**Background**
Film crews, surveyors and estate agents want aerial pictures from an SLR camera without hiring a helicopter. They need a camera drone that one pilot can fly and mend on site.

**Goals**
- Carry a 1 kg camera routinely and 2 kg at most. Camera with lens: up to 155 wide, 110 high and 145 mm long, with a 1/4-20 UNC socket.
- Hover for 8 minutes with the 1 kg camera.
- Full thrust of at least 1.6 times the weight with the 2 kg camera. One stopped rotor must not bring the aircraft down.
- Keep the horizon level through 30 degrees of roll each way, and pitch the lens from 20 degrees up to 90 down, both at 100 degrees/s or more. Heading may follow the aircraft.
- No rotor shake in the pictures. With the lens level, no part of the aircraft in a view 75 degrees wide and 50 high.
- A damaged arm can be changed in the field with hand tools, without soldering.

**Constraints**
- At most 1.35 m across the turning propellers, 0.5 m high, and 7 kg with the 1 kg camera.
- Runs on 14.8 V lithium-polymer packs, for which customers have chargers.
- Stands on its own gear with the camera fitted and level. Survives a landing at four times its weight, and a knock of 8 N m about the camera's roll axis.
- Dry weather, 0 to 40 °C, full sun.
- 150 a year. Works cost up to 2,500 euros without camera and packs; tooling up to 6,000 euros in all.
- We are a small maker with machining, sheet-metal, routing, printing and assembly benches. Suppliers nearby offer castings, mouldings, extrusions, laminates, gears, rubber, circuit boards, heat treatment and plating.

The designer's answer:

**Staying up on seven rotors**

I start with mass, because everything else follows from it. My planning figure for this class is 5.1 kg with a 1 kg camera. The parts add up to more: motors and propellers 1.1 kg, arms 0.6, hub and dome 0.4, legs 0.5, electronics 0.2, gimbal 0.9, packs and their frame 1.15, camera 1.0, leads 0.25. That is 6.1 kg, or 7.1 kg (70 N) with the largest camera.

A 2814 outrunner with a 12 x 4.5 inch propeller gives about 16 N. Eight give 128 N, 1.83 times 70 N. If one stops, I can still balance pitch, roll and yaw. The two rotors beside the dead one and the two at right angles to it run at 16 N, the opposite one at 13.3 and the last two at 6.6 each: 90 N. With six such rotors the one opposite the dead one must idle, which leaves 4 x 16 = 64 N and no control toward that side.

Four arms with rotors above and below are the other choice. With 12-inch propellers each pair shares its air. I estimate a fifth more power, which cuts the hover below eight minutes. The 21-inch propellers that the span allows would sweep to about 140 mm from the centre, under the booms, where the legs stand. So I take eight arms in one plane. On a 900 mm motor circle neighbouring axes are 344 apart, and the tips clear by 39 mm.

Hover takes about 0.13 N m a rotor at 5,100 rpm, 555 W at the shafts and some 790 W, or 53 A, from the packs. Two 5 Ah packs in parallel, used to 80%, last 10 x 0.8 / 53 h = 9 minutes. Two more packs would break the 7 kg limit. One large pack would put the 160 A of full thrust through one plug; two XT90 plugs share it at 80 A each, within their 90 A.

**Turning the camera about its own middle**

A roll shaft behind the camera is the simple gimbal. But the tray and its transmitter sweep 92 mm from the tilt axis, so the shaft's hanger would come down where the packs belong. I want the packs close behind: camera and gimbal, 1.9 kg, sit 40 ahead of the hub's centre, and the packs balance most of that from 34 and 68 behind it.

So the roll axis has no shaft. An arch of two plates, 115 inside and 152 outside radius, runs on its edges between eight flanged 3 x 10 x 4 bearings. The camera rolls inside it. The tilt axis lies 27 below the roll axis, on two stub axles in self-aligning bearings, since bent sheet cheeks are never quite in line.

Each axis has a 40 x 20 servo of 1 N m stalled and 0.35 N m lasting. For tilt I allow the 2 kg camera 10 mm out of balance, 0.2 N m, and 0.3 N m to reach 100 degrees/s in 0.05 s. That is more than a direct servo can sustain. A 22-tooth pinion on an 86-tooth gear gives 1.2 N m lasting and 3.3 peak. For roll, 2.4 kg hung 27 below the axis needs 0.3 N m at 30 degrees, and acceleration about 0.6. A 36-tooth pinion on a sector of a 200-tooth wheel gives 1.6 lasting and 4.5 peak. From stop to stop that pinion turns 62 x 200 / 36 = 344 degrees, less than one turn, so its absolute encoder needs no homing. Tilt is read by a potentiometer on the axle itself, which keeps gear play out of the reading.

The gimbal hangs from the rails on four two-piece silicone bushes. Screws run through metal sleeves inside them, so the rubber is only pressed, and the gimbal can't fall if the rubber tears.

**Arms, hub and legs**

Each boom is a 19 x 17 carbon tube. At 16 N, 357 mm out from the outer clamp, it bends 16 x 357³ / (3 x 60,000 x 2,297) = 1.8 mm at 24 MPa. With 0.18 kg on its end it rings near 35 Hz, well below the rotors' 85 Hz. Glass tube has half the stiffness and would ring at 25 Hz. Aluminium of the same size adds about 0.2 kg.

The hub is two 200 mm plates held 23 apart by sixteen slit aluminium collars, two to a boom. A cast hub would be stiffer, but its pattern and machining would eat the tooling budget. A notch in the boom's root ferrule stops on a pin in the lower plate, and pegs in the motor mount enter the tip ferrule, so a new arm comes out upright and at the right radius. Pinch screws are held to 0.4 N m; full M3 torque would crush the tube.

Cost decides the sheet. Carbon would be about three times as stiff and a little lighter, but it costs several times as much, so hub, legs, shelves and gimbal plates are routed G10 glass-epoxy. Tooling money goes to the one piece that earns a mould: the motor mount half, 2,400 a year, in glass-filled nylon. One shape serves as top and bottom. The dome needs only a forming plug. Clamps, brackets and end blocks are milled, and axles and ferrules turned. The camera tray is folded from 2 mm aluminium.

The leg arches are 3 mm G10. Four times 70 N puts 70 N on each foot. The band below the lower tie rod, about 24 mm broad on average and taken as free at its foot over 160 mm, buckles at π² x 18,000 x 54 / (4 x 160²) = 94 N.

**Current and leads**

A ring board with heavy copper carries the packs' current to eight speed controllers soldered on it, which saves a hand-made harness. Motor leads run inside the booms and end in plugs that pass the ferrules' 15 mm bore. The leads to the tilt servo and the video transmitter are tied to a leg rod and hang in a loop, so that the yoke can roll. The dome stands 2.6 mm off the hub on rubber pads, which lets cooling air in.

**Building and mending**

Tray, end blocks and arch plates are built into a yoke, which is then caught between the rollers of two carrier plates. The hub is closed over its clamps, the battery frame and legs go on the rails, and finished arms slide in to their keys. The gimbal follows on its four isolator screws, then boards, dome, packs, camera and propellers. To change an arm, lift the dome, pull the motor plug, ease two pinch screws through the top plate and draw the arm out.

**Against the brief**

- Payload: met by thrust and servo torque at 2 kg; the tray is 206 clear between its cheeks, and the camera drawn in it is 155 wide, 110 high and 144 long.
- Hover: 9 minutes calculated, to be flown. Packs: met, two of 14.8 V.
- Thrust: met, 1.83 times the weight.
- One rotor out: 90 N against 70 N; the controller's response is to be tested.
- Gimbal range: met, with roll stops at 31 degrees and tilt stops at about 22 up and 92 down. Speeds: met, about 119 (roll) and 169 degrees/s (tilt) unloaded, and some 7% less under the steady loads above.
- Shake: to be tested, once the gimbal's frequency on its bushes is worked out against the rotors' 85 Hz.
- View: met only while the aircraft is level too; the front propellers' far tips then stand 34 degrees above the lens axis, against 25 needed. With the nose more than about 9 degrees down, or about 20 degrees of roll, they enter the picture; at 10 degrees of roll, about 5 of nose-down are enough. That misses the goal, and a gimbal far enough forward to cure it would outweigh the packs. Question to the buyer: will a filming mode do that limits pitch and roll together, so that the tips stay out, at some cost in speed and in wind?
- Arm change: met. A failed speed controller still needs soldering.
- Size and mass: met, 1,205 mm across, 445 mm high, 6.1 kg. That is a kilogram over my planning figure.
- Standing level: met, with 16 mm under the camera screw.
- Landing: to be drop-tested; the legs buckle at 94 N, against 70 on a foot with all four down. On one skid a foot takes 140 N and buckles, so the arches must first grow to 4 mm, which holds 222 N.
- Knock: 8 N m puts 53 N on a sector tooth, about 19 MPa, but 1.4 N m on a servo that stalls at 1. It will be driven back. Its gears must be shown to bear that, or a slipping clutch must go between servo and pinion; either way they are to be tested.
- Weather and heat: dry weather asks for no seals; the tilt gear has 0.2 mm of backlash to grow in, and uses about 0.003 a degree; the electronics are to be tested at 40 °C in full sun under the clear dome, and the packs at 0 °C.
- Cost: not costed; before release, works cost and tooling must be priced against 2,500 and 6,000 euros. G10, stock servos with stock pinions and a single mould serve it.

Some weak spots stay open. The legs are short, which saves height, so a steeply pitched lens reaches 15 mm below the feet and a fully rolled yoke 10 mm. The gimbal must be levelled before landing, and the flight board still has to be made to do so by itself. The battery sockets sit on thin wings and have to be held by hand when plugging in; each needs a bracket to take the push. Packs and rotors have no fuse, since one that blew in flight would take away thrust. But a short, say in a crash, could set the packs alight, so before release each pack's red lead must get a slow fuse at its socket that carries the full 160 A alone and blows only on a short. That need is missed so far. A bolt-down fuse of some 200 A is about 40 long, and the upper lead has to turn in under the hub plate, only 32 above its socket, so the fuse can't simply stand in line there. Its seat beside each socket, its fixing on the thin wing and the new run of both red leads have to be worked out. The model still lacks these two fuses.

design.py (build123d, millimetres) builds the pieces and their assembly, and ends with product, the parts list, where each made piece names the folder of its shop programs. Its other words: bodies: what moves as one, the first standing still; joins: how the copies of a body hold; joints: a tree, each at 0 in the pose drawn; couples: gears, screws, belts and cables; cables: drawn only; order: each copy with the way it comes from, and how far; show: about six seconds of the product at work; in_place: wound, tied or threaded where it sits; carries: the load of its use; yearly: how many are made in a year; spec: the ratings, loads, sizes and flows of such a product; drives: what moves each axis; tools: tool points with their payload; balances: it walks, flies, swims or balances. Part 1 of 3:

FILE: design.py
"""Radial octocopter with a two-axis arch gimbal and a DSLR camera."""

import math

from build123d import *

# Booms, rails and skids are plain lengths of stock carbon-epoxy tube; the gimbal's plates are glass-epoxy, G10

ON = (Align.CENTER, Align.CENTER, Align.MIN)
UNDER = (Align.CENTER, Align.CENTER, Align.MAX)
UP, DOWN, RIGHT, LEFT, BACK, FRONT = (0, 0, 1), (0, 0, -1), (1, 0, 0), (-1, 0, 0), (0, 1, 0), (0, -1, 0)
SIDES = (-1, 1)
SHEET = 2
M3, M3_CLEAR = 3, 3.2
TAP_DEPTH, DRILL_DEPTH = 8, 10.5
DRAFT = 1
CUTTER_RELIEF, LEAD_IN = 1.2, 0.4

# Hub and booms
BOOMS, MOTOR_R, BOOM_Z = 8, 450, 342
BOOM_ANGLES = [360 / BOOMS * (k + 0.5) for k in range(BOOMS)]
BOOM_D, TUBE_WALL, BOOM_ROOT, BOOM_L = 19, 1, 45, 415
HUB_R, HUB_GAP = 100, 23
HUB_TOP, HUB_BOTTOM = BOOM_Z + HUB_GAP / 2 + SHEET, BOOM_Z - HUB_GAP / 2 - SHEET
CLAMP_R, CLAMP_PITCH = (48, 93), 25
CLAMP_L, CLAMP_W, CLAMP_ROUND, CLAMP_BORE = 6, 31, 2, BOOM_D + 0.05
CLAMP_SLIT, CLAMP_EAR = (1, 3.2), 7.5  # heights above the boom's axis of the slit, and of the ear that the pinch screw bears on
BOOM_KEY, KEY_PRESS, KEY_PLAY = (3, 6), 0.05, 0.1  # a notch in the root ferrule stops on a pin, which sets the motor's radius and keeps it upright
ROOT_COLLAR_D, ROOT_COLLAR_L = BOOM_D - 0.4, 5  # the root ferrule passes through the clamps
KEY_R = BOOM_ROOT - ROOT_COLLAR_L + BOOM_KEY[0] / 2
LEAD_R, LEAD_SLOT = 29, (14, 9)  # slots that pass the motor leads with their plugs on
HUB_WINDOW_R, HUB_WINDOW, WINDOW_CORNER, GROMMET_T = 71, (30, 24), 5, 3  # cable windows; rubber lines the one for the packs' leads and grips them
HUB_SLOT_R, HUB_SLOT = 70, (28, 12)  # lightening slots
DOME_R, DOME_H, DOME_WALL, DOME_RIM, DOME_RIM_T = 87, 87, 1, 90.5, 1.2
DOME_SHOULDERS, DOME_STEP, DOME_BLEND, DOME_BULGE = [(86, 15), (81, 37), (70, 58)], (2.8, 1.2), 2, 110  # radius and height of three stiffening steps; each goes in and up by so much
DOME_PAD, DOME_SQUEEZE = (3.5, 12, 3), 0.4  # the clips press the rim onto four rubber pads, between which cooling air comes in; it leaves by the hub plates' slots and windows
DOME_SEAT = DOME_PAD[2] - DOME_SQUEEZE
DOME_CLIP_R, CLIP_FOOT_D, CLIP_REACH, CLIP_TONGUE = 95, 7.6, 7, 3
CLIP_H = DOME_SEAT + DOME_RIM_T + CLIP_TONGUE
AERIAL_R, AERIAL_ANGLE, AERIAL_D, AERIAL_L = 95, 172, 4, 60

# Motor mount
MOUNT_D, MOUNT_H, MOUNT_GAP, MOUNT_WALL, MOUNT_PITCH = 42, 12, 0.3, 2, 36
MOUNT_RIB = (3, 14, 5)  # place, length and height of the inner saddles; the floor between them and the bosses is the clamp's spring
MOUNT_BOSS_D, MOUNT_BOSS_H, MOUNT_BOSS_Y, MOUNT_SLEEVE_D, MOUNT_WASHER = 9, 6, 17, 4.5, (7, 0.5)  # a boss is thickest on its inner side
MOUNT_SQUEEZE = 0.25  # the halves close by this much before their screws seat on the sleeves
MOUNT_SLEEVE_L = 2 * MOUNT_H - MOUNT_SQUEEZE
MOUNT_PEG, PEG_X = (4, 4.3), 14  # each half has a peg in a hole of the boom's ferrule
FERRULE_SPIGOT, FERRULE_LIP, FERRULE_BORE, FERRULE_SEAT = 10, 1, 15, BOOM_D - 2 * TUBE_WALL - 0.1
FERRULE_LEAD = (0.6, 1.5)  # depth and length of the taper on a spigot's end
SCALLOP_Y, SCALLOP_R = 22, 9
FERRULE_X = MOUNT_D / 2 + FERRULE_LIP
TIP_COLLAR_L = MOTOR_R + FERRULE_X - BOOM_ROOT - BOOM_L
DISC_T, SINK_D = 5, 6.8
DISC_WINDOW_D, DISC_TONGUE, DISC_CORNER = 31, 9, 2.2  # a lightening window under the motor's foot leaves a tongue for each screw
MOTOR_Z = MOUNT_H + DISC_T

# Stock outrunner with its propeller adapter; heights count from the underside of its base
MOTOR_D, BASE_FOOT_D, BASE_STEP, BASE_FLOOR, BASE_H, BASE_WALL = 36, 32, 1.5, 4.5, 14.5, 1
MOTOR_HOLES = [(19 / 2, 45), (25 / 2, 135), (19 / 2, 225), (25 / 2, 315)]  # M3 cross, 19 and 25 mm
BASE_VENTS, BASE_VENT_Z, BASE_VENT_D, BASE_SLOT = (60, 120, 180, 240, 300), 8.5, 7, 8  # vents under the winding, and the slot for the leads
STATOR_D, STATOR_Z, STATOR_TOP, STATOR_STEM_D, AIR_GAP = 28, 13, 31, 13, 0.3  # the outline of the wound stator
RING_Z, RING_BAND = 15, 7
BELL_EDGE, BELL_TOP, BELL_TOP_D, BELL_VENTS, BELL_VENT_R, BELL_VENT_D = 32, 35.5, 22, 6, 13, 5
SHAFT_D, SHAFT_FROM, SHAFT_CLIP, SHAFT_PLAY = 4, -2.5, (7, 0.6), 0.05  # the shaft's tail and its clip
ADAPTER_D, ADAPTER_H, STUD_D, STUD_L, STUD_PLAIN = 20, 6.5, 6, 18, 6  # M6 propeller stud
SEAT_PRESS = 0.01

# Stock propeller, 12 x 4.5 inch. Stations: radius, chord, sweep, thickness, angle
PROP_D, PROP_HUB_D, PROP_HUB_H, PROP_EDGE, PROP_CAMBER = 305, 15, 7, 0.3, 0.045
BLADE = [(4.5, 9, 0, 3.6, 4), (14, 11.5, 0, 3.4, 14), (28, 18, 0, 2.9, 22), (48, 27, 0, 2.5, 20.5), (72, 32, 0, 2.2, 14),
         (96, 32, -0.5, 1.9, 11), (120, 28, -1, 1.6, 8.5), (138, 21, -2, 1.3, 7.5), (148, 13, -3, 1, 7), (PROP_D / 2, 6, -3.5, 0.7, 7)]
PROP_Z, PROP_BORE = BELL_TOP + ADAPTER_H, STUD_D + 0.05
PROP_POSE = [-50, 20, -30, 165, -20, -150, -65, -100]
SPIN = [(-1) ** k for k in range(BOOMS)]

# Boards and radio units
BOARD_T, RING_BOARD, RING_POST_R, RING_POST_H = 1.6, (38, 78), 69, 6
STACK_BOARD, STACK_CORNER, STACK_PITCH, DAMPER, STACK_POSTS, STUD = 52, 3, 45, (8, 8), (13, 10), 6
RING_POST, UPPER_POST = (RING_POST_H, STUD, 4.5), (STACK_POSTS[1], 8, 7)  # height, stud and tapped depth
RING_BOARD_Z = HUB_TOP + RING_POST_H
FLIGHT_Z = HUB_TOP + DAMPER[1] + STACK_POSTS[0]
NAV_Z = FLIGHT_Z + BOARD_T + STACK_POSTS[1]
ESC_R, ESC, ESC_LEGS, ESC_POWER, ESC_BUS, ESC_HOLE = 44, (32, 20), 4, (27, 6), (12, 8), 2
KEY_HOLE = 4  # a hexagon key reaches each inner hub and clamp screw through the ring board
MOTOR_PLUG = (8, 12, 5.2)  # MR30
ESC_Z = RING_BOARD_Z + BOARD_T
MOTOR_PLUG_Z = ESC_LEGS + BOARD_T + MOTOR_PLUG[2] / 2
# JST PH sockets: place, the way that the mouth faces, poles. Leads of different pinout differ in their number of poles
JST, JST_PITCH = (7.6, 4.8), 2
FLIGHT_SOCKETS = {"bus": (2, 25, 90, 6), "navigation": (12, -25, 270, 4), "receiver": (-2, -25, 270, 5), "sounder": (-25, 0, 180, 2)}
NAV_SOCKETS = {"navigation": FLIGHT_SOCKETS["navigation"]}
RING_SOCKETS = {"bus": (0, 62, 270, 6), "roll": (-9.5, -75, 270, 3), "tilt": (0, -75, 270, 3), "video": (8.5, -75, 270, 2)}
POLE_NAMES = {2: "Two-pole", 3: "Three-pole", 4: "Four-pole", 5: "Five-pole", 6: "Six-pole"}
PACK_PADS, PACK_PAD_Y, PACK_HOLE, PACK_LEAD_D = (63, 72), 7.5, 4.5, 5
RECEIVER, REGULATOR, REGULATOR_X, GPS, GPS_Y = (34, 22, 10), (15, 22, 8), -68, (25, 25, 3), 10
SOUNDER, SOUNDER_AT = (23, 10), (-51, -51)  # in the open, under the hub

# Landing gear
LEG_T, LEG_Y, SKID_X, SKID_Z, SKID_D, SKID_L = 3, 106, 181, 10, 8, 450
LEG_OUTER, LEG_INNER = (207, 112), (180, 93)  # radius and height of its centre
LEG_OUTER_BOW, LEG_INNER_BOW = (203, 58), (178, 52)
LEG_HOLE, LEG_HOLE_D = (63, 290), 20
LEG_SLOTS = [((96, 269), (129, 242), 17), ((153, 209), (168, 187), 12), ((184, 150), (189, 133), 11)]
LEG_RODS = [(144, 229), (179, 170)]
LEG_SPAN = 2 * LEG_Y - LEG_T
STOPPER, TIE_Y = (14, 5), -50  # the tie of the gimbal's leads
SPACER_D = 6
RAIL_X, RAIL_D, PLUG_L, PLUG_LIP = 43, 12, 12, 1.5
RAIL_L = LEG_SPAN - 2 * PLUG_LIP
PLUG_D = (RAIL_D - 2 * TUBE_WALL - 0.1, RAIL_D - 0.2)
BRACKET_T, BRACKET_R, BRACKET_FOOT, BRACKET_STEM, BRACKET_EAR, BRACKET_EAR_W, BRACKET_SLIT, PINCH_Y = 6, 9, 21, 8, 15, 13, 2.2, 11
RAIL_Z = HUB_BOTTOM - BRACKET_FOOT
HANG_Z = RAIL_Z - BRACKET_FOOT
HUB_BRACKET_Y, GIMBAL_BRACKET_Y, DECK_BRACKET_Y = (-72, 72), (-90, 2), (20, 62)

# Batteries
PACK, CUSHION_T, STRAP_W, STRAP_T, BUCKLE = (146, 44, 37), 4, 22, 1.5, (30, 12, 3)
CUSHION_L, STRAP_PINCH = 104, 0.3  # hook-and-loop tape holds a pack to its shelf, and the strap is cinched into it through a buckle
POST_L, POST_X, POST_Y = 66, 80, (17, 40)
PACK_Y = (34, 68)
SHELF_Z = (HANG_Z - 2 * SHEET - POST_L, HANG_Z - SHEET)
SHELF_X, SHELF_W, DECK_X, DECK_FRONT, DECK_NOTCH = 120, 52, 87, 11, 33
DECK_WINDOWS, TRAY_WINDOWS = [(-66, 28, 38)], [(-101, 28, 42), (-34, 30, 20), (34, 30, 20)]  # place, length and width of the shelves' lightening windows
SOCKET_X, SOCKET, SOCKET_PITCH, SOCKET_POLES = 108, (10.4, 21, 20), 31, 11  # XT90 panel socket

# Gimbal
GIMBAL_Y, ROLL_Z, TILT_Z, TILT_POSE = -40, 115, 88, 10
ROLL_RANGE, ROLL_STOP, TILT_RANGE = 30, 31, (-20, 90)
YOKE_R, YOKE_GAP, YOKE_TIP_X, YOKE_TIP_Y = (115, 152), 46, (119, 134), -67
YOKE_FACE = YOKE_GAP / 2 + SHEET
SECTOR_SCREWS = [(143, angle) for angle in (-79, -39, 0, 39, 79)]  # radius and angle from the crown
YOKE_SCREWS, YOKE_HOLES = [(120, -60), (120, 60), (119, -80)], [(122, 82), (147, 82)]
# The arch is a truss of triangles that stand on its inner and outer chord in turn; the tilt servo's panel on the right is solid
CHORD_IN, CHORD_OUT, WINDOW_R = 123, 146, 1.5
YOKE_CROWN_WINDOW = [(CHORD_IN, -12), (139, 0), (CHORD_IN, 12)]
YOKE_WINDOWS = [[(CHORD_OUT, 1.5), (CHORD_OUT, 37.5), (CHORD_IN, 22), (CHORD_IN, 17)], [(CHORD_IN, 27), (139, 39), (CHORD_IN, 52)]]
YOKE_LEFT_WINDOWS = [[(CHORD_OUT, -40.5), (CHORD_OUT, -77.5), (124, -61), (125, -56)], [(CHORD_IN, -66), (139, -79), (CHORD_IN, -92)],
                     [(CHORD_OUT, -80.5), (CHORD_OUT, -90), (141, -104), (130, -101), (127, -94)]]
YOKE_RIGHT_WINDOWS = [[(CHORD_OUT, 40.5), (CHORD_OUT, 67), (126, 66), (125, 56)], [(128, 92), (CHORD_OUT, 92), (138, 111)]]
ROLLER = (3, 10, 4, 5.2)  # F623, flange 11.5 x 1
ROLLER_FLANGE, ROLLER_PLAY, ROLLER_FLOAT, ROLLER_SET = (11.5, 1), 0.03, 0.2, 0.6  # the outer rollers' play is set in slots
ROLLER_AT = [(r, side * a) for r, a in ((YOKE_R[0] - ROLLER[1] / 2 - ROLLER_PLAY, 17.5), (YOKE_R[1] + ROLLER[1] / 2 + ROLLER_PLAY, 34)) for side in SIDES]
# A lug on the crown of each yoke plate meets an outer roller just past either end of the roll
LUG_R, LUG_W = 160, 2 * ROLLER_AT[3][0] * math.sin(math.radians(ROLLER_AT[3][1] - ROLL_STOP)) - ROLLER[1]
ROLLER_FACE = YOKE_FACE + ROLLER_FLOAT + ROLLER_FLANGE[1]
ROLLER_AXLE_L, ROLLER_LAND_D = 2 * (ROLLER_FACE - ROLLER[2]), 5
CARRIER_GAP = 60
SLEEVE_L = CARRIER_GAP / 2 - ROLLER_FACE
CARRIER, CARRIER_TOP_X, CARRIER_ARCH = [(40, 96), (97, 124), (91, 151)], 80, 99
CARRIER_TRIANGLE = [(-34, 115), (34, 115), (0, 146)]
CARRIER_WINDOW = [(7, 152), (47, 115), (62, 114), (81, 124), (76, 152)]
CARRIER_HOLES = [(-50, 108), (50, 108), (0, 151)]
# An isolator is two rubber cushions with the top plate between them, bolted through flanged sleeves: either way the rubber is only pressed
ISOLATOR, ISOLATOR_HOLE, ISOLATOR_BORE, ISOLATOR_FLANGE, ISOLATOR_PRELOAD = (12, 5), 8, 5, 1, 0.3
TOP_T, TOP_X, TOP_WINDOW = 3, 76, (102, -36, 25)  # the window's width, front and back
ISOLATOR_HALF = ISOLATOR_FLANGE + ISOLATOR[1] + TOP_T / 2
TOP_Z = HANG_Z - ISOLATOR_HALF - TOP_T / 2
BEAM, BEAM_X, BEAM_SCREW_Y = 8, 60, 14  # two square beams bolt the carriers to each other and to the top plate
ROLL_MODULE, TILT_MODULE, GEAR_W, ROLL_BACKLASH, TILT_BACKLASH = 1.5, 1, 6, 0.16, 0.2  # the acetal tilt gear needs room to grow in the sun
SECTOR_SPAN, SECTOR_INNER, SECTOR_W, SECTOR_LUG_D = 82, 143, 4, 9
SECTOR_TEETH, SECTOR_GAPS, SECTOR_ROOT_R = 200, 42, 0.55  # of a full wheel's teeth, only those that the pinion reaches from stop to stop are routed in it
ROLL_TEETH, ROLL_SERVO_ANGLE, PINION_HOLES = 36, -360 / SECTOR_TEETH, (15, 5, 12)  # from stop to stop the pinion makes less than one turn; radius, count and size of its holes
GEAR_TEETH, TILT_TEETH = 86, 22
ROLL_SERVO_R, SERVO_TAB_W = ROLL_MODULE * (SECTOR_TEETH + ROLL_TEETH) / 2, 60
TILT_SERVO_Z = TILT_Z + TILT_MODULE * (GEAR_TEETH + TILT_TEETH) / 2
# Standard servo: case 40 x 20, holes 48 x 10, 25-tooth spline. The room in its ears' holes sets the backlash
SERVO, SERVO_OFFSET, SERVO_EAR, SERVO_TOP, SERVO_PITCH, SERVO_HOLE_D = (40, 20, 27), 10, (54, 2.5), 10, (48, 10), 4.2
SERVO_HOLES = [(SERVO_OFFSET + a * SERVO_PITCH[0] / 2, b * SERVO_PITCH[1] / 2) for a in SIDES for b in SIDES]
SPLINE_TEETH, SPLINE_D, SPLINE_ROOT, SPLINE_L, SPLINE_Z = 25, 6, 5.4, 4.5, 11
PINION_HUB_D, ROLL_HUB, TILT_HUB, WASHER_T = 12, 1, 4, 0.8
BLOCK_X, BLOCK_T, BLOCK_FOOT, BLOCK_TOP = 127, 7, 48, (111, 163)
BLOCK_SCREWS, BLOCK_TAP, AXLE_TAP = ((55, 80), (55, 122, 146, 153)), (7, 9), (8, 11)  # thread and hole depths
BLOCK_LEAD, LEAD_NOTCH_D = (-16.5, 49), 5  # hole for the video lead, and notches that pass the tilt servo's leads
BLOCK_WINDOW = (22, 20, 65)  # width, height and place of the lightening window
TILT_BEARING, BEARING_LIP_D = (6, 19, 6, 9), 16  # 126, self-aligning, as the axles stand on bent cheeks
AXLE_D, AXLE_LAND, AXLE_FLAT_L, AXLE_TAIL = 10, (8.5, 1), 6.5, 8
JOURNAL_PLAY = (0.02, 0)  # of the left and the right axle in their bearings
SENSOR_BORE, SENSOR_FLAT, SENSOR_GRIP = 6.04, 2.02, 0.02  # the right axle is this tight across the flat of the sensor's D bore, so that it has no lost motion
AXLE_FLAT = SENSOR_FLAT + (SENSOR_BORE - TILT_BEARING[0]) / 2 + SENSOR_GRIP
AXLE_FLOAT, AXLE_CLIP = 1.5, (5, 11, 0.7)  # the right bearing locates the tray, behind a clip DIN 6799 size 5; the left journal slides this far each way
AXLE_FLANGE_D, AXLE_FLANGE_T, AXLE_PILOT = (20, 28), 3, (6, 1.5)  # the gear's screws pass through the right flange, and clock the sensor's flat to the tray
SENSOR, SENSOR_PITCH = (16, 6), 27
STOP_R, STOP_D, STOP_L, STOP_PRESS = 15, 6, 28, 0.02  # it bears the stalled servo, and stands through the cheek by more than that floats and bends
TRAY_X, TRAY_W, TRAY_DROP, BEND_R, CHEEK_RISE, LIP, LIP_INSET = (-112, 98), 52, 47, 2, 10, (11, 15), 7
CHEEK_W = TRAY_W - 2 * (BEND_R + SHEET)
GEAR_HUB, GEAR_RECESS, GEAR_SCREW_R, GEAR_LEAD_ANGLE, LEAD_HOLE = (30, 5), (76, 3), 10, -90, 4
GEAR_BORE = AXLE_D + 0.05
CAMERA_Y, TRIPOD_Y, CAMERA_PAD, PAD_T = 18, -8, (120, 42), 1  # set back until body and lens balance on the tilt axis
SCREW_Y = CAMERA_Y + TRIPOD_Y
SLOT_X, SLOT_Y, SLOT_W = (-10, 0, 10), (-12, 14), 6.5  # the camera slides fore and aft in any of three slots
TRAY_LEAD_HOLE, BUSH_HOLE, BUSH_BORE, BUSH_COLLAR, BUSH_L = (83, 0), 5, 3.6, (7.5, 1), SHEET + AXLE_FLANGE_T
TRANSMITTER, TRANSMITTER_X, TRANSMITTER_DROP = (102, 20, 16), -7, 15
TRANSMITTER_EAR, TRANSMITTER_PITCH, TRANSMITTER_HOLE_DROP, TRANSMITTER_POST = 9, 93, 9.5, (15, 8, 8)  # it stands off the rear lip, to leave finger room round the camera screw
THUMB, THUMB_NECK, THUMB_D, THUMB_L = (22, 8), (10, 15), 6.35, 7.5  # 1/4-20 UNC
LENS_Z, LENS_MOUNT, CAMERA_FRONT, CAMERA_DEPTH = 49, 24, 14, 44


def polar(r, angle):
    return r * math.cos(math.radians(angle)), r * math.sin(math.radians(angle))


def crown(r, angle):
    """A point of the gimbal's arch, with its angle counted from the top toward +x."""
    return polar(r, 90 - angle)


def ring_of(r, count, first=0):
    return [polar(r, first + 360 / count * k) for k in range(count)]


def square_of(x, y):
    return [(a * x, b * y) for a in SIDES for b in SIDES]


def section(points):
    """A half section in the XZ plane, to be revolved."""
    with BuildSketch(Plane.XZ) as half:
        Polygon(*points, align=None)
    return half.sketch


def rounded(points, radius):
    with BuildSketch() as shape:
        with BuildLine():
            Polyline(*points, close=True)
        make_face()
        fillet(shape.vertices(), radius)
    face = shape.sketch.face()
    return face if face.normal_at().Z > 0 else -face


def flank(teeth, module, backlash):
    """An involute flank of 20 degrees at root, pitch circle and tip: radius, and angle from the middle of its tooth."""
    pitch, pressure, points = module * teeth / 2, math.radians(20), []
    for r in (pitch - 1.25 * module, pitch, pitch + module):
        roll = math.acos(min(pitch * math.cos(pressure) / r, 1))
        points.append((r, math.degrees((math.pi * module - backlash) / (4 * pitch) + math.tan(pressure) - pressure - math.tan(roll) + roll)))
    return points


def teeth_outline(teeth, module, backlash):
    """One tooth is centred on +x."""
    edges, step, points = [], 360 / teeth, flank(teeth, module, backlash)
    root, root_angle = points[0]
    for k in range(teeth):
        rise, fall = ([polar(r, k * step + side * angle) for r, angle in points] for side in SIDES)
        edges += [Edge.make_three_point_arc(*rise), Edge.make_line(rise[2], fall[2]), Edge.make_three_point_arc(*fall[::-1]),
                  Edge.make_line(fall[0], polar(root, (k + 1) * step - root_angle))]
    return Face(Wire(edges))


def spline_points(play=0):
    return [polar((SPLINE_ROOT if k % 2 else SPLINE_D) / 2 + play, 180 / SPLINE_TEETH * k) for k in range(2 * SPLINE_TEETH)]


def tapped_hole(d=M3, pitch=0.5, thread=TAP_DEPTH, depth=DRILL_DEPTH):
    """A blind tapped hole from z = 0 downward."""
    core = (d - pitch) / 2
    with BuildPart() as hole:
        revolve(section([(0, 0), (d / 2, 0), (d / 2, -thread), (core, -thread), (core, -depth), (0, -depth - 0.6 * core)]), Axis.Z)
    return hole.part


def facing(at, way):
    """The place of a screw or nut that bears at this point and is reached from this way."""
    return Plane(origin=at, z_dir=way).location


# ---------------------------------------------------------------- hub and booms

def make_hub_plate():
    with BuildPart() as plate:
        with BuildSketch():
            Circle(HUB_R)
            with PolarLocations(0, BOOMS, BOOM_ANGLES[0]):
                with Locations(*[(r, side * CLAMP_PITCH / 2) for r in CLAMP_R for side in SIDES]):
                    Circle(M3_CLEAR / 2, mode=Mode.SUBTRACT)
            with PolarLocations(LEAD_R, BOOMS, BOOM_ANGLES[0]):
                RectangleRounded(*LEAD_SLOT, 2, rotation=90, mode=Mode.SUBTRACT)
            with PolarLocations(KEY_R, BOOMS, BOOM_ANGLES[0]):
                Circle((BOOM_KEY[0] - KEY_PRESS) / 2, mode=Mode.SUBTRACT)
            with PolarLocations(HUB_SLOT_R, BOOMS, BOOM_ANGLES[0]):
                SlotOverall(*HUB_SLOT, mode=Mode.SUBTRACT)
            with PolarLocations(HUB_WINDOW_R, 4):
                RectangleRounded(*HUB_WINDOW, WINDOW_CORNER, mode=Mode.SUBTRACT)
            with Locations(*square_of(RAIL_X, HUB_BRACKET_Y[1]), *square_of(STACK_PITCH / 2, STACK_PITCH / 2), *ring_of(RING_POST_R, 4, 45), *ring_of(DOME_CLIP_R, 4, 45)):
                Circle(M3_CLEAR / 2, mode=Mode.SUBTRACT)
            with Locations(polar(AERIAL_R, AERIAL_ANGLE)):
                Circle(AERIAL_D / 2 + 0.05, mode=Mode.SUBTRACT)
        extrude(amount=SHEET)
    return plate.part


def make_lead_grommet():
    with BuildPart() as grommet:
        with BuildSketch():
            RectangleRounded(HUB_WINDOW[0] + 0.3, HUB_WINDOW[1] + 0.3, WINDOW_CORNER)
            with Locations(*[(x - HUB_WINDOW_R, side * PACK_PAD_Y) for x in PACK_PADS for side in SIDES]):
                Circle(PACK_LEAD_D / 2, mode=Mode.SUBTRACT)
        extrude(amount=GROMMET_T)
    return grommet.part


def clamp_outline():
    """Seen along the boom, with y up."""
    with BuildSketch() as outline:
        Rectangle(CLAMP_W / 2, HUB_GAP, align=(Align.MAX, Align.CENTER))
        with Locations((0, CLAMP_EAR)):
            Rectangle(CLAMP_W, HUB_GAP / 2 + CLAMP_EAR, align=(Align.CENTER, Align.MAX))
        Circle(HUB_GAP / 2)
        fillet([v for v in outline.vertices() if abs(v.Y - CLAMP_EAR) < 0.01 and v.X < HUB_GAP / 2], 2.2)
    return outline.sketch


def make_boom_clamp():
    """A slit collar. Its closed side is a post between the hub plates; the pinch screw on the other side is reached through the top plate."""
    post, slit = CLAMP_PITCH / 2, CLAMP_SLIT[1] - CLAMP_SLIT[0]
    with BuildPart() as clamp:
        extrude(clamp_outline(), CLAMP_L)
        fillet([edge for end in (0, -1) for edge in clamp.edges().filter_by(Axis.Y).group_by(Axis.X)[end]], CLAMP_ROUND)
        Hole(CLAMP_BORE / 2)
        chamfer(clamp.edges().filter_by(lambda e: e.is_closed), LEAD_IN)
        with Locations((0, CLAMP_SLIT[0])):
            Box(CLAMP_W, slit, CLAMP_L, align=Align.MIN, mode=Mode.SUBTRACT)
        with Locations(facing((post, CLAMP_SLIT[1], CLAMP_L / 2), BACK)):
            Cylinder(M3_CLEAR / 2, HUB_GAP, align=ON, mode=Mode.SUBTRACT)
            Cylinder(M3 / 2, HUB_GAP, align=UNDER, mode=Mode.SUBTRACT)
        with Locations(*[facing((-post, side * HUB_GAP / 2, CLAMP_L / 2), (0, side, 0)) for side in SIDES]):
            add(tapped_hole(depth=HUB_GAP / 2), mode=Mode.SUBTRACT)
    return clamp.part


def tube(d, length, wall=TUBE_WALL):
    with BuildPart() as piece:
        with BuildSketch():
            Circle(d / 2)
            Circle(d / 2 - wall, mode=Mode.SUBTRACT)
        extrude(amount=length)
    return piece.part


def make_boom():
    return tube(BOOM_D, BOOM_L)


def ferrule_blank(collar_d, collar_l):
    """A collar with a spigot that is bonded in a boom. It keeps the motor's leads off the tube's cut edge."""
    bore, seat, collar, end = FERRULE_BORE / 2, FERRULE_SEAT / 2, collar_d / 2, collar_l + FERRULE_SPIGOT
    with BuildPart() as blank:
        revolve(section([(bore + 0.6, 0), (collar, 0), (collar, collar_l), (seat, collar_l), (seat, end - FERRULE_LEAD[1]), (seat - FERRULE_LEAD[0], end), (bore, end), (bore, 0.6)]), Axis.Z)
    return blank.part


def make_boom_ferrule():
    """Its collar lies inside the motor mount, and takes the pegs."""
    with BuildPart() as ferrule:
        add(ferrule_blank(BOOM_D, TIP_COLLAR_L))
        with Locations((0, 0, FERRULE_X - PEG_X)):
            Cylinder((MOUNT_PEG[0] + KEY_PLAY) / 2, 2 * BOOM_D, rotation=(0, 90, 0), mode=Mode.SUBTRACT)
    return ferrule.part


def make_root_ferrule():
    """Its +x side, with the notch for the key, lies downward."""
    with BuildPart() as ferrule:
        add(ferrule_blank(ROOT_COLLAR_D, ROOT_COLLAR_L))
        chamfer(ferrule.edges().group_by(Axis.Z)[0].sort_by(SortBy.LENGTH)[-1], LEAD_IN)
        Box(BOOM_D, BOOM_KEY[0] + KEY_PLAY, BOOM_KEY[0], align=(Align.MIN, Align.CENTER, Align.MIN), mode=Mode.SUBTRACT)
    return ferrule.part


def make_motor_mount():
    height = MOUNT_H - MOUNT_GAP
    lean, outer = height * math.tan(math.radians(DRAFT)), MOUNT_D / 2
    with BuildPart() as mount:
        revolve(section([(0, 0), (outer, 0), (outer - lean, height), (outer - MOUNT_WALL, height), (outer - MOUNT_WALL - lean, MOUNT_WALL + 0.8), (outer - MOUNT_WALL - 1, MOUNT_WALL), (0, MOUNT_WALL)]), Axis.Z)
        with BuildSketch():
            with Locations(*[(side * MOUNT_RIB[0], 0) for side in SIDES]):
                Rectangle(MOUNT_WALL, MOUNT_RIB[1])
        extrude(amount=MOUNT_RIB[2], taper=DRAFT)
        with Locations(*[(0, side * MOUNT_BOSS_Y) for side in SIDES]):
            Cone(MOUNT_BOSS_D / 2, MOUNT_BOSS_D / 2 - lean * MOUNT_BOSS_H / height, MOUNT_BOSS_H, align=ON)
        with Locations(*[(0, side * MOUNT_PITCH / 2) for side in SIDES]):
            Cylinder(MOUNT_SLEEVE_D / 2 + 0.05, height, align=ON, mode=Mode.SUBTRACT)
        with BuildSketch(Plane.YZ):
            with Locations((0, MOUNT_H)):
                Circle(BOOM_D / 2)
            with Locations(*[(side * SCALLOP_Y, MOUNT_H) for side in SIDES]):
                Circle(SCALLOP_R)
        extrude(amount=MOUNT_D, both=True, mode=Mode.SUBTRACT)
        with Locations((PEG_X, 0)):
            Cylinder(MOUNT_PEG[0] / 2, MOUNT_PEG[1], align=ON)
        chamfer(mount.edges(Select.LAST).sort_by(Axis.Z)[-1], LEAD_IN)
    return mount.part


def make_mount_sleeve():
    return tube(MOUNT_SLEEVE_D, MOUNT_SLEEVE_L, (MOUNT_SLEEVE_D - M3_CLEAR) / 2)


def dome_body(inset):
    """The dome as a solid, this far inside its outer face: two conical bands, a bulged one and the crown."""
    ledges = [(r - DOME_STEP[0], z + DOME_STEP[1]) for r, z in DOME_SHOULDERS]
    lean = (DOME_R - DOME_SHOULDERS[0][0]) / DOME_SHOULDERS[0][1]
    with BuildPart() as body:
        with BuildSketch(Plane.XZ) as profile:
            with BuildLine():
                Polyline((0, -inset), (DOME_R + lean * inset, -inset), DOME_SHOULDERS[0], ledges[0], DOME_SHOULDERS[1], ledges[1])
                RadiusArc(ledges[1], DOME_SHOULDERS[2], -DOME_BULGE)
                Line(DOME_SHOULDERS[2], ledges[2])
                TangentArc((0, DOME_H), ledges[2], tangent=RIGHT)
                mirror(about=Plane.YZ)
            make_face()
            if inset:
                offset(amount=-inset, kind=Kind.INTERSECTION)
            fillet([v for v in profile.vertices() if 1 < v.Y < DOME_H - 2 * DOME_WALL], DOME_BLEND)
            Rectangle(DOME_RIM, DOME_H + 1, align=Align.MIN, mode=Mode.INTERSECT)
        revolve(axis=Axis.Z)
    return body.part


def make_dome():
    with BuildPart() as dome:
        Cylinder(DOME_RIM, DOME_RIM_T, align=ON)
        add(dome_body(0))
        add(dome_body(DOME_WALL), mode=Mode.SUBTRACT)
    return dome.part


def make_dome_pad():
    with BuildPart() as pad:
        with BuildSketch():
            RectangleRounded(*DOME_PAD[:2], 1)
        extrude(amount=DOME_PAD[2])
    return pad.part


def make_dome_clip():
    """A turn-button: with its screw eased, half a turn takes the tongue off the rim."""
    with BuildPart() as clip:
        Cylinder(CLIP_FOOT_D / 2, CLIP_H, align=ON)
        with BuildSketch(Plane.XY.offset(CLIP_H)):
            with Locations(((CLIP_FOOT_D / 2 - CLIP_REACH) / 2, 0)):
                SlotOverall(CLIP_REACH + CLIP_FOOT_D / 2, CLIP_FOOT_D)
        extrude(amount=-CLIP_TONGUE)
        Cylinder(M3_CLEAR / 2, CLIP_H, align=ON, mode=Mode.SUBTRACT)
    return clip.part


def make_aerial_tube():
    return tube(AERIAL_D, AERIAL_L)


# ---------------------------------------------------------------- motor and propeller

def disc_window():
    with BuildSketch() as window:
        Circle(DISC_WINDOW_D / 2)
        for r, angle in MOTOR_HOLES:
            SlotCenterPoint(polar(MOUNT_D / 2, angle), polar(r, angle), DISC_TONGUE, mode=Mode.SUBTRACT)
        offset(amount=-DISC_CORNER)
        offset(amount=DISC_CORNER)
    return window.sketch


def make_motor_disc():
    with BuildPart() as disc:
        Cylinder(MOUNT_D / 2, DISC_T, align=ON)
        chamfer(disc.edges().filter_by(GeomType.CIRCLE), 0.3)
        extrude(disc_window(), DISC_T, mode=Mode.SUBTRACT)
        with Locations(*[(0, side * MOUNT_PITCH / 2) for side in SIDES]):
            Hole(M3 / 2)
        with Locations(*[facing((*polar(*hole), 0), DOWN) for hole in MOTOR_HOLES]):
            CounterSinkHole(M3_CLEAR / 2, SINK_D / 2, counter_sink_angle=90)
    return disc.part


def make_motor_base():
    """The motor's fixed part: base, bearings and stator."""
    outer, bore, stem = MOTOR_D / 2, SHAFT_D / 2 + SHAFT_PLAY, STATOR_STEM_D / 2
    with BuildPart() as base:
        revolve(section([
            (bore, 0), (BASE_FOOT_D / 2, 0), (BASE_FOOT_D / 2, BASE_STEP), (outer, BASE_STEP + 2), (outer, BASE_H), (outer - BASE_WALL, BASE_H), (outer - BASE_WALL, BASE_FLOOR),
            (stem, BASE_FLOOR), (stem, STATOR_Z), (STATOR_D / 2, STATOR_Z), (STATOR_D / 2, STATOR_TOP), (bore, STATOR_TOP)]), Axis.Z)
        with Locations(*[polar(*hole) for hole in MOTOR_HOLES]):
            Cylinder(M3 / 2, BASE_FLOOR, align=ON, mode=Mode.SUBTRACT)
        with Locations(*[facing((*polar(outer, angle), BASE_VENT_Z), (*polar(1, angle), 0)) for angle in BASE_VENTS]):
            Cylinder(BASE_VENT_D / 2, 4 * BASE_WALL, mode=Mode.SUBTRACT)
        with Locations((outer, 0, BASE_FLOOR)):
            Box(4 * BASE_WALL, BASE_SLOT, BASE_H, align=ON, mode=Mode.SUBTRACT)
    return base.part


def make_flux_ring():
    """The rotor's steel ring, as far as it stands out of the bell."""
    return tube(MOTOR_D, RING_BAND, (MOTOR_D - STATOR_D) / 2 - AIR_GAP)


def make_bell():
    """The motor's rotor: bell, magnets, shaft and propeller adapter."""
    outer, bore, shaft, clip = MOTOR_D / 2, STATOR_D / 2 + AIR_GAP, SHAFT_D / 2, SHAFT_CLIP[0] / 2
    skirt, roof, under, flange, stud, tip = RING_Z + RING_BAND, STATOR_TOP + 1, -SHAFT_PLAY - SHAFT_CLIP[1], ADAPTER_D / 2, STUD_D / 2, PROP_Z + STUD_L
    with BuildPart() as bell:
        revolve(section([
            (0, SHAFT_FROM), (shaft, SHAFT_FROM), (shaft, under), (clip, under), (clip, -SHAFT_PLAY), (shaft, -SHAFT_PLAY), (shaft, STATOR_TOP + SHAFT_PLAY),
            (clip, STATOR_TOP + SHAFT_PLAY), (clip, roof), (bore, roof), (bore, skirt), (outer, skirt), (outer, BELL_EDGE), (BELL_TOP_D / 2, BELL_TOP), (flange, BELL_TOP),
            (flange, PROP_Z - 0.5), (flange - 0.5, PROP_Z), (stud, PROP_Z), (stud, tip - 0.7), (stud - 0.7, tip), (0, tip)]), Axis.Z)
        with Locations((0, 0, roof)):
            with PolarLocations(BELL_VENT_R, BELL_VENTS, 30):
                Cylinder(BELL_VENT_D / 2, BELL_TOP - roof, align=ON, mode=Mode.SUBTRACT)
    return bell.part


def blade_point(station, s, side):
    """A point of a blade's aerofoil, s running from the round nose (0) to the thin trailing edge (1); side: 1 upper face, -1 lower face."""
    r, chord, sweep, thick, angle = station
    half = 1.3 * thick * math.sqrt(s) * (1 - s) + PROP_EDGE / 2 * s
    camber = PROP_CAMBER * chord * min(r / BLADE[3][0], 1) * 4 * s * (1 - s)
    (y, z), (lean, rise) = polar(chord * (0.5 - s), angle), polar(camber + side * half, angle + 90)
    return r, y + lean + sweep, z + rise + PROP_HUB_H / 2


def make_propeller():
    """It turns anticlockwise, seen from above."""
    steps, hub, half = range(-6, 7), PROP_HUB_D / 2, PROP_HUB_H / 2
    sections = []
    for station in BLADE:
        points = [Vector(blade_point(station, (k / steps[-1]) ** 2, math.copysign(1, k))) for k in steps]
        sections.append(Wire([Edge.make_spline(points, parameters=list(steps)), Edge.make_line(points[-1], points[0])]))
    with BuildPart() as propeller:
        revolve(section([(0, 0), (hub - 0.1, 0), (hub, half), (hub - 0.1, PROP_HUB_H), (0, PROP_HUB_H)]).rotate(Axis.Z, 90), Axis.Z)
        with PolarLocations(0, 2):
            add(Solid.make_loft(sections))
        Hole(PROP_BORE / 2)
    return propeller.part


def make_pusher_propeller():
    with BuildPart() as propeller:
        mirror(make_propeller(), Plane.XZ)
    return propeller.part


# ---------------------------------------------------------------- boards

def make_distribution_board():
    with BuildPart() as board:
        with BuildSketch():
            Circle(RING_BOARD[1])
            Circle(RING_BOARD[0], mode=Mode.SUBTRACT)
            with PolarLocations(RING_POST_R, 4, 45):
                Circle(M3_CLEAR / 2, mode=Mode.SUBTRACT)
            with Locations(*[(x, side * PACK_PAD_Y) for x in PACK_PADS for side in SIDES]):
                Circle(PACK_HOLE / 2, mode=Mode.SUBTRACT)
            with PolarLocations(ESC_R + ESC_POWER[0], BOOMS, BOOM_ANGLES[0]):
                with GridLocations(0, 2 * ESC_POWER[1], 1, 2):
                    Circle(ESC_HOLE / 2, mode=Mode.SUBTRACT)
            with PolarLocations(CLAMP_R[0], BOOMS, BOOM_ANGLES[0]):
                with GridLocations(0, CLAMP_PITCH, 1, 2):
                    Circle(KEY_HOLE / 2, mode=Mode.SUBTRACT)
        extrude(amount=BOARD_T)
    return board.part


def stack_board():
    with BuildPart() as board:
        with BuildSketch():
            RectangleRounded(STACK_BOARD, STACK_BOARD, STACK_CORNER)
            with GridLocations(STACK_PITCH, STACK_PITCH, 2, 2):
                Circle(M3_CLEAR / 2, mode=Mode.SUBTRACT)
        extrude(amount=BOARD_T)
    return board.part


def make_flight_board():
    return stack_board()


def make_navigation_board():
    return stack_board()


def make_speed_controller():
    length, width = ESC
    deck = ESC_LEGS + BOARD_T
    with BuildPart() as esc:
        with Locations(*[(ESC_POWER[0], side * ESC_POWER[1]) for side in SIDES], (ESC_BUS[0], ESC_BUS[1])):
            Box(5, 4, ESC_LEGS, align=ON)
        with Locations((length / 2, 0, ESC_LEGS)):
            Box(length, width, BOARD_T, align=ON)
        with Locations((length / 2 + 5, 0, deck)):
            with GridLocations(0, 15, 1, 2):
                Box(21, 5, 2.5, align=ON)
            with GridLocations(4, 15, 6, 2):
                Box(1, 5, 7.5, align=ON)
        with Locations((length / 2 + 6, 0, deck + 3.8)):
            Cylinder(4, 16, rotation=(0, 90, 0))
        with Locations((MOTOR_PLUG[0] / 2, 0, deck)):
            Box(*MOTOR_PLUG, align=ON)
        with Locations((0, 0, MOTOR_PLUG_Z)):
            Box(12, MOTOR_PLUG[1] - 2, MOTOR_PLUG[2] - 1.6, mode=Mode.SUBTRACT)
    return esc.part


def make_motor_plug():
    with BuildPart() as plug:
        Box(*MOTOR_PLUG, align=(Align.MAX, Align.CENTER, Align.CENTER))
        chamfer(plug.edges().filter_by(Axis.X).group_by(Axis.Y)[0], 1.2)
        Box(11, MOTOR_PLUG[1] - 2, MOTOR_PLUG[2] - 1.6)
    return plug.part


def jst_socket(poles):
    """Its mouth lies at x = 0."""
    width = JST_PITCH * (poles + 1) - 0.1
    with BuildPart() as socket:
        Box(JST[0], width, JST[1], align=(Align.MAX, Align.CENTER, Align.MIN))
        with Locations((0, 0, JST[1] / 2)):
            Box(10, width - 1.2, JST[1] - 1.2, mode=Mode.SUBTRACT)
            Box(10, 2, JST[1] / 2, align=ON, mode=Mode.SUBTRACT)
    return socket.part


def jst_plug(poles):
    width = JST_PITCH * (poles + 1) - 0.1
    with BuildPart() as plug:
        with Locations((0, 0, JST[1] / 2)):
            Box(2, width, JST[1] - 0.4, align=(Align.MIN, Align.CENTER, Align.CENTER))
            Box(5, width - 1.2, JST[1] - 1.2, align=(Align.MAX, Align.CENTER, Align.CENTER))
            Box(5, 1.8, JST[1] / 2 - 0.2, align=(Align.MAX, Align.CENTER, Align.MIN))
    return plug.part


def case(size, radius=1.5):
    with BuildPart() as unit:
        Box(*size, align=ON)
        fillet(unit.edges().filter_by(Axis.Z), radius)
        chamfer(unit.edges().group_by(Axis.Z)[-1], 0.5)
    return unit.part


def make_sounder():
    with BuildPart() as sounder:
        Cylinder(SOUNDER[0] / 2, SOUNDER[1], align=ON)
        fillet(sounder.edges().sort_by(Axis.Z)[-1], 1)
        with Locations((0, 0, SOUNDER[1])):
            Hole(2, 3)
    return sounder.part


def make_gps():
    with BuildPart() as gps:
        Box(*GPS, align=ON)
        with BuildSketch(Plane.XY.offset(GPS[2])):
            RectangleRounded(GPS[0] - 2, GPS[1] - 2, 3)
        extrude(amount=4)
    return gps.part


# ---------------------------------------------------------------- landing gear and battery frame

def make_leg_arch():
    (outer, outer_z), (inner, inner_z) = LEG_OUTER, LEG_INNER
    toe_out, toe_in = ((SKID_X + x, SKID_Z + z) for x, z in (polar(SKID_Z, -20), polar(SKID_Z, 168)))
    with BuildPart() as arch:
        with BuildSketch():
            with BuildLine():
                CenterArc((0, outer_z), outer, 0, 180)
                CenterArc((0, inner_z), inner, 0, 180)
                for side in SIDES:
                    for points in (((outer, outer_z), LEG_OUTER_BOW, toe_out), (toe_out, (SKID_X, 0), toe_in), (toe_in, LEG_INNER_BOW, (inner, inner_z))):
                        ThreePointArc(*[(side * x, z) for x, z in points])
            make_face()
            for side in SIDES:
                for (x0, z0), (x1, z1), width in LEG_SLOTS:
                    SlotCenterPoint((side * (x0 + x1) / 2, (z0 + z1) / 2), (side * x1, z1), width, mode=Mode.SUBTRACT)
                for (x, z), d in ((LEG_HOLE, LEG_HOLE_D), ((SKID_X, SKID_Z), SKID_D + 0.1), ((RAIL_X, RAIL_Z), M3_CLEAR), *((at, M3_CLEAR) for at in LEG_RODS)):
                    with Locations((side * x, z)):
                        Circle(d / 2, mode=Mode.SUBTRACT)
        extrude(amount=LEG_T)
    return arch.part


def spacer(length, land=None):
    """A round spacer, tapped M3 at both ends; with a land, its ends bear on a bearing's inner ring only."""
    with BuildPart() as rod:
        Cylinder(SPACER_D / 2, length, align=ON)
        if land:
            chamfer(rod.edges().filter_by(GeomType.CIRCLE), (SPACER_D - land) / 2)
        with Locations(facing((0, 0, 0), DOWN), facing((0, 0, length), UP)):
            add(tapped_hole(), mode=Mode.SUBTRACT)
    return rod.part


def make_leg_rod():
    return spacer(LEG_SPAN)


def make_skid():
    return tube(SKID_D, SKID_L)


def make_skid_stopper():
    return tube(STOPPER[0], STOPPER[1], (STOPPER[0] - SKID_D + 0.4) / 2)


def make_rail():
    return tube(RAIL_D, RAIL_L)


def make_rail_plug():
    seat, lip = PLUG_D[0] / 2, PLUG_D[1] / 2
    with BuildPart() as plug:
        revolve(section([(M3 / 2, 0), (lip, 0), (lip, PLUG_LIP), (seat, PLUG_LIP), (seat, PLUG_L - 0.5), (seat - 0.5, PLUG_L), (M3 / 2, PLUG_L)]), Axis.Z)
    return plug.part


def bracket_outline():
    with BuildSketch() as outline:
        Circle(BRACKET_R)
        Rectangle(BRACKET_STEM, BRACKET_FOOT, align=(Align.CENTER, Align.MIN))
        Rectangle(BRACKET_EAR_W, BRACKET_EAR, align=(Align.CENTER, Align.MAX))
        fillet([v for v in outline.vertices() if abs(math.hypot(v.X, v.Y) - BRACKET_R) < 0.01 and abs(v.Y) > 1], 3.5)
    return outline.sketch

def make_rail_bracket():
    pinch = Plane(origin=(0, -PINCH_Y, BRACKET_T / 2), z_dir=RIGHT)
    with BuildPart() as bracket:
        extrude(bracket_outline(), BRACKET_T)
        Hole(RAIL_D / 2)
        chamfer(bracket.edges().filter_by(lambda e: e.is_closed), LEAD_IN)
        Box(BRACKET_SLIT, BRACKET_EAR, BRACKET_T, align=(Align.CENTER, Align.MAX, Align.MIN), mode=Mode.SUBTRACT)
        with Locations(pinch):
            Cylinder(M3_CLEAR / 2, BRACKET_R, align=ON, mode=Mode.SUBTRACT)
            Cylinder(M3 / 2, BRACKET_R, align=UNDER, mode=Mode.SUBTRACT)
        with Locations(facing((0, BRACKET_FOOT, BRACKET_T / 2), BACK)):
            add(tapped_hole(), mode=Mode.SUBTRACT)
    return bracket.part


def shelf_openings(y, windows):
    """What a battery shelf has round its pack: strap slots, the socket's window and holes, post holes, and lightening slots and windows."""
    with BuildSketch() as openings:
        with Locations(*[(0, y + side * (PACK[1] / 2 + 4)) for side in SIDES]):
            RectangleRounded(STRAP_W + 4, 8, 1.5)
        with Locations((SOCKET_X, y)):
            RectangleRounded(SOCKET[0] + 1, SOCKET[1] + 1, CUTTER_RELIEF)
        with Locations(*[(SOCKET_X, y + side * SOCKET_PITCH / 2) for side in SIDES], *[(side * POST_X, at) for side in SIDES for at in POST_Y]):
            Circle(M3_CLEAR / 2)
        with Locations(*[(side * 62, y) for side in SIDES]):
            SlotOverall(26, 14, rotation=90)
        for x, length, width in windows:
            with Locations((x, y)):
                RectangleRounded(length, width, WINDOW_CORNER)
    return openings.sketch


def make_battery_tray():
    with BuildPart() as tray:
        with BuildSketch():
            with Locations((0, PACK_Y[0])):
                RectangleRounded(2 * SHELF_X, SHELF_W, 6)
            add(shelf_openings(PACK_Y[0], TRAY_WINDOWS), mode=Mode.SUBTRACT)
        extrude(amount=SHEET)
    return tray.part


def make_battery_deck():
    back, notch = PACK_Y[1] + SHELF_W / 2, DECK_NOTCH
    with BuildPart() as deck:
        with BuildSketch():
            add(rounded([(-DECK_X, DECK_FRONT), (-notch, DECK_FRONT), (-notch, notch), (notch, notch), (notch, DECK_FRONT), (DECK_X, DECK_FRONT),
                         (DECK_X, back - SHELF_W + 2), (SHELF_X, back - SHELF_W + 2), (SHELF_X, back), (-DECK_X, back)], 5))
            add(shelf_openings(PACK_Y[1], DECK_WINDOWS), mode=Mode.SUBTRACT)
            with Locations(*[(side * RAIL_X, y) for side in SIDES for y in DECK_BRACKET_Y]):
                Circle(M3_CLEAR / 2, mode=Mode.SUBTRACT)
        extrude(amount=SHEET)
    return deck.part


def make_battery_post():
    return spacer(POST_L)


def make_battery_pad():
    with BuildPart() as pad:
        with BuildSketch():
            RectangleRounded(CUSHION_L, PACK[1] - 4, 3)
        extrude(amount=CUSHION_T)
    return pad.part


def make_battery():
    with BuildPart() as pack:
        Box(*PACK, align=UNDER)
        fillet(pack.edges(), 3)
    return pack.part


def make_strap():
    height = PACK[2] + CUSHION_T + SHEET - STRAP_PINCH
    with BuildPart() as strap:
        with BuildSketch(Plane.YZ):
            with Locations((0, SHEET - height / 2)):
                RectangleRounded(PACK[1] + 2 * STRAP_T, height + 2 * STRAP_T, 2)
                Rectangle(PACK[1], height, mode=Mode.SUBTRACT)
            with Locations((0, SHEET - height - STRAP_T)):
                Rectangle(PACK[1] - 8, 2 * STRAP_T, align=(Align.CENTER, Align.MAX))
        extrude(amount=STRAP_W / 2, both=True)
        with BuildSketch(Plane.XY.offset(SHEET - height - STRAP_T / 2)):
            with Locations((0, (PACK[1] - BUCKLE[1]) / 2 - 2)):
                RectangleRounded(*BUCKLE[:2], 3)
                Rectangle(STRAP_W + 2, BUCKLE[1] - 6, mode=Mode.SUBTRACT)
        extrude(amount=-BUCKLE[2])
    return strap.part


def make_battery_socket():
    with BuildPart() as socket:
        with BuildSketch():
            SlotOverall(SOCKET_PITCH + 8, SOCKET[0], rotation=90)
            with Locations(*[(0, side * SOCKET_PITCH / 2) for side in SIDES]):
                Circle(M3 / 2, mode=Mode.SUBTRACT)
        extrude(amount=4)
        Box(*SOCKET)
        with Locations((0, 0, -1)):
            Box(SOCKET[0] - 1.6, SOCKET[1] - 1.6, SOCKET[2], align=UNDER, mode=Mode.SUBTRACT)
    return socket.part


def make_battery_plug():
    with BuildPart() as plug:
        Box(SOCKET[0], SOCKET[1], 10, align=UNDER)
        chamfer(plug.edges().filter_by(Axis.Z).group_by(Axis.Y)[0], 2)
        Box(SOCKET[0] - 1.6, SOCKET[1] - 1.6, 6.5, align=ON)
    return plug.part


# ---------------------------------------------------------------- gimbal

def carrier_outline():
    corners = CARRIER + [(CARRIER_TOP_X, TOP_Z - ROLL_Z)]
    corners += [(-x, y) for x, y in corners[::-1]]
    with BuildSketch() as outline:
        with BuildLine():
            Polyline(*corners)
            ThreePointArc(corners[-1], (0, CARRIER_ARCH), corners[0])
        make_face()
        fillet(outline.vertices(), 6)
        for window in (CARRIER_TRIANGLE, *[[(side * x, y) for x, y in CARRIER_WINDOW] for side in SIDES]):
            add(rounded(window, WINDOW_R), mode=Mode.SUBTRACT)
        with Locations(*[crown(*at) for at in ROLLER_AT[:2]], *CARRIER_HOLES):
            Circle(M3_CLEAR / 2, mode=Mode.SUBTRACT)
        for r, angle in ROLLER_AT[2:]:
            with Locations(crown(r, angle)):
                SlotCenterToCenter(2 * ROLLER_SET, M3_CLEAR, rotation=90 - angle, mode=Mode.SUBTRACT)
        with Locations(*[(side * BEAM_X, TOP_Z - BEAM / 2 - ROLL_Z) for side in SIDES]):
            Circle(M3_CLEAR / 2, mode=Mode.SUBTRACT)
    return outline.sketch


def make_front_carrier():
    with BuildPart() as carrier:
        extrude(carrier_outline(), SHEET)
    return carrier.part


def make_rear_carrier():
    """A tab rises through the top plate and carries the roll servo."""
    (axis_x, axis_y), top = crown(ROLL_SERVO_R, ROLL_SERVO_ANGLE), TOP_Z - ROLL_Z
    middle, tab_top = axis_x + SERVO_OFFSET, axis_y + SERVO[1] / 2 + 4
    with BuildPart() as carrier:
        with BuildSketch() as outline:
            add(carrier_outline())
            with Locations((middle, (top + tab_top) / 2)):
                Rectangle(SERVO_TAB_W, tab_top - top)
            fillet(outline.vertices().group_by(Axis.Y)[-1], 5)
            with Locations(*[(middle + side * (SERVO_TAB_W / 2 + CUTTER_RELIEF), top) for side in SIDES]):
                Circle(CUTTER_RELIEF, mode=Mode.SUBTRACT)
            with Locations((middle, axis_y)):
                RectangleRounded(SERVO[0] + 1, SERVO[1] + 1, CUTTER_RELIEF, mode=Mode.SUBTRACT)
            with Locations(*[(axis_x + x, axis_y + y) for x, y in SERVO_HOLES]):
                Circle(M3_CLEAR / 2, mode=Mode.SUBTRACT)
        extrude(amount=SHEET)
    return carrier.part


def make_top_plate():
    edge, (front, back), (width, near, far) = CARRIER_GAP / 2 + SHEET + 2, (y - GIMBAL_Y for y in GIMBAL_BRACKET_Y), TOP_WINDOW
    corners = [(RAIL_X + ISOLATOR_HOLE, front - ISOLATOR_HOLE), (TOP_X, -edge), (TOP_X, edge), (RAIL_X + ISOLATOR_HOLE, back + ISOLATOR_HOLE)]
    with BuildPart() as plate:
        with BuildSketch():
            add(rounded(corners + [(-x, y) for x, y in corners[::-1]], 6))
            with Locations((0, (near + far) / 2)):
                RectangleRounded(width, far - near, 3, mode=Mode.SUBTRACT)
            with Locations((crown(ROLL_SERVO_R, ROLL_SERVO_ANGLE)[0] + SERVO_OFFSET, (CARRIER_GAP + SHEET) / 2)):
                SlotCenterToCenter(SERVO_TAB_W, SHEET + 0.4, mode=Mode.SUBTRACT)
            with Locations(*[(side * RAIL_X, y) for side in SIDES for y in (front, back)]):
                Circle(ISOLATOR_HOLE / 2, mode=Mode.SUBTRACT)
            with Locations(*square_of(BEAM_X, BEAM_SCREW_Y)):
                Circle(M3_CLEAR / 2, mode=Mode.SUBTRACT)
        extrude(amount=TOP_T)
    return plate.part


def make_carrier_beam():
    """It lies along x, under z = 0."""
    with BuildPart() as beam:
        Box(CARRIER_GAP, BEAM, BEAM, align=UNDER)
        with Locations(*[(side * BEAM_SCREW_Y, 0) for side in SIDES]):
            Hole(M3 / 2)
        with Locations(*[facing((side * CARRIER_GAP / 2, 0, -BEAM / 2), (side, 0, 0)) for side in SIDES]):
            add(tapped_hole(), mode=Mode.SUBTRACT)
    return beam.part


def make_isolator():
    """One cushion, free of load; its spigot fills half of the top plate's hole."""
    with BuildPart() as cushion:
        Cylinder(ISOLATOR[0] / 2, ISOLATOR[1] + ISOLATOR_PRELOAD, align=ON)
        Cylinder(ISOLATOR_HOLE / 2, TOP_T / 2, align=UNDER)
        Hole(ISOLATOR_BORE / 2)
    return cushion.part


def make_isolator_sleeve():
    with BuildPart() as sleeve:
        Cylinder(ISOLATOR[0] / 2, ISOLATOR_FLANGE, align=ON)
        Cylinder(ISOLATOR_BORE / 2, ISOLATOR_HALF, align=ON)
        chamfer(sleeve.edges().sort_by(Axis.Z)[-1], 0.3)
        Hole(M3_CLEAR / 2)
    return sleeve.part


def make_roller_axle():
    return spacer(ROLLER_AXLE_L, ROLLER_LAND_D)


def make_roller_sleeve():
    return tube(ROLLER_LAND_D, SLEEVE_L, (ROLLER_LAND_D - M3_CLEAR) / 2)


def block_screws():
    return [(side * (BLOCK_X + BLOCK_T / 2), z - ROLL_Z) for side, heights in zip(SIDES, BLOCK_SCREWS) for z in heights]


def truss_window(corners):
    """Corners by radius and angle from the crown; a side that lies on a chord follows its curve."""
    with BuildSketch() as window:
        with BuildLine():
            for (r0, a0), (r1, a1) in zip(corners, corners[1:] + corners[:1]):
                if r0 == r1:
                    ThreePointArc(crown(r0, a0), crown(r0, (a0 + a1) / 2), crown(r1, a1))
                else:
                    Line(crown(r0, a0), crown(r1, a1))
        make_face()
        fillet(window.vertices(), WINDOW_R)
    return window.sketch


def make_yoke_plate():
    (inner, outer), (heel, toe) = YOKE_R, YOKE_TIP_X
    mirrored = [[(r, -angle) for r, angle in window] for window in YOKE_WINDOWS]
    with BuildPart() as plate:
        with BuildSketch() as outline:
            with BuildLine():
                CenterArc((0, 0), inner, 0, 180)
                CenterArc((0, 0), outer, 0, 180)
                for side in SIDES:
                    Polyline((side * inner, 0), (side * heel, 0), (side * heel, YOKE_TIP_Y), (side * toe, YOKE_TIP_Y), (side * outer, 0))
            make_face()
            fillet([v for v in outline.vertices() if abs(v.X) < outer - 1], WINDOW_R)
            with Locations((0, LUG_R)):
                Rectangle(LUG_W, LUG_R - outer + 2, align=(Align.CENTER, Align.MAX))
            fillet([v for v in outline.vertices() if abs(abs(v.X) - LUG_W / 2) < 0.01], 1.5)
            for window in [YOKE_CROWN_WINDOW, *YOKE_WINDOWS, *mirrored, *YOKE_LEFT_WINDOWS, *YOKE_RIGHT_WINDOWS]:
                add(truss_window(window), mode=Mode.SUBTRACT)
            with Locations(*[crown(*at) for at in SECTOR_SCREWS + YOKE_SCREWS + YOKE_HOLES], *block_screws()):
                Circle(M3_CLEAR / 2, mode=Mode.SUBTRACT)
        extrude(amount=SHEET)
    return plate.part


def make_yoke_spacer():
    return spacer(YOKE_GAP)


def make_sector_spacer():
    return spacer(YOKE_GAP - SECTOR_W)


def sector_outline():
    """The sector's blank, centred on +y."""
    tip = ROLL_MODULE * (SECTOR_TEETH / 2 + 1)
    with BuildSketch() as blank:
        Circle(tip)
        Circle(SECTOR_INNER, mode=Mode.SUBTRACT)
        Polygon((0, 0), *[crown(2 * tip, share * SECTOR_SPAN) for share in (1, 0, -1)], align=None, mode=Mode.INTERSECT)
        with Locations(*[crown(*at) for at in SECTOR_SCREWS]):
            Circle(SECTOR_LUG_D / 2)
        fillet([v for v in blank.vertices() if abs(math.hypot(v.X, v.Y) - SECTOR_INNER) < 0.01 and v.Y > crown(SECTOR_INNER, SECTOR_SPAN - 0.5)[1]], 2.2)
        with Locations(*[crown(*at) for at in SECTOR_SCREWS]):
            Circle(M3_CLEAR / 2, mode=Mode.SUBTRACT)
    return blank.sketch


def sector_gap():
    """One gap between the sector's teeth, centred on +y. On so large a wheel the flanks are straight; they run on past its rim."""
    root, _, tip = (Vector(crown(r, 180 / SECTOR_TEETH - angle)) for r, angle in flank(SECTOR_TEETH, ROLL_MODULE, ROLL_BACKLASH))
    mouth = tip + (tip - root) / 2
    with BuildSketch() as gap:
        Polygon((root.X, root.Y), (mouth.X, mouth.Y), (-mouth.X, mouth.Y), (-root.X, root.Y), align=None)
        fillet(gap.vertices().group_by(Axis.Y)[0], SECTOR_ROOT_R)
    return gap.sketch


def sector_gap_angles():
    return [360 / SECTOR_TEETH * (k - (SECTOR_GAPS - 1) / 2) for k in range(SECTOR_GAPS)]


def make_roll_sector():
    """Of laminate, so that it grows with the yoke plate, and faced to its width, which is part of the yoke's."""
    gap = sector_gap()
    with BuildPart() as sector:
        with BuildSketch():
            add(sector_outline())
            with Locations(*[Rot(0, 0, angle) for angle in sector_gap_angles()]):
                add(gap, mode=Mode.SUBTRACT)
        extrude(amount=SECTOR_W)
    return sector.part
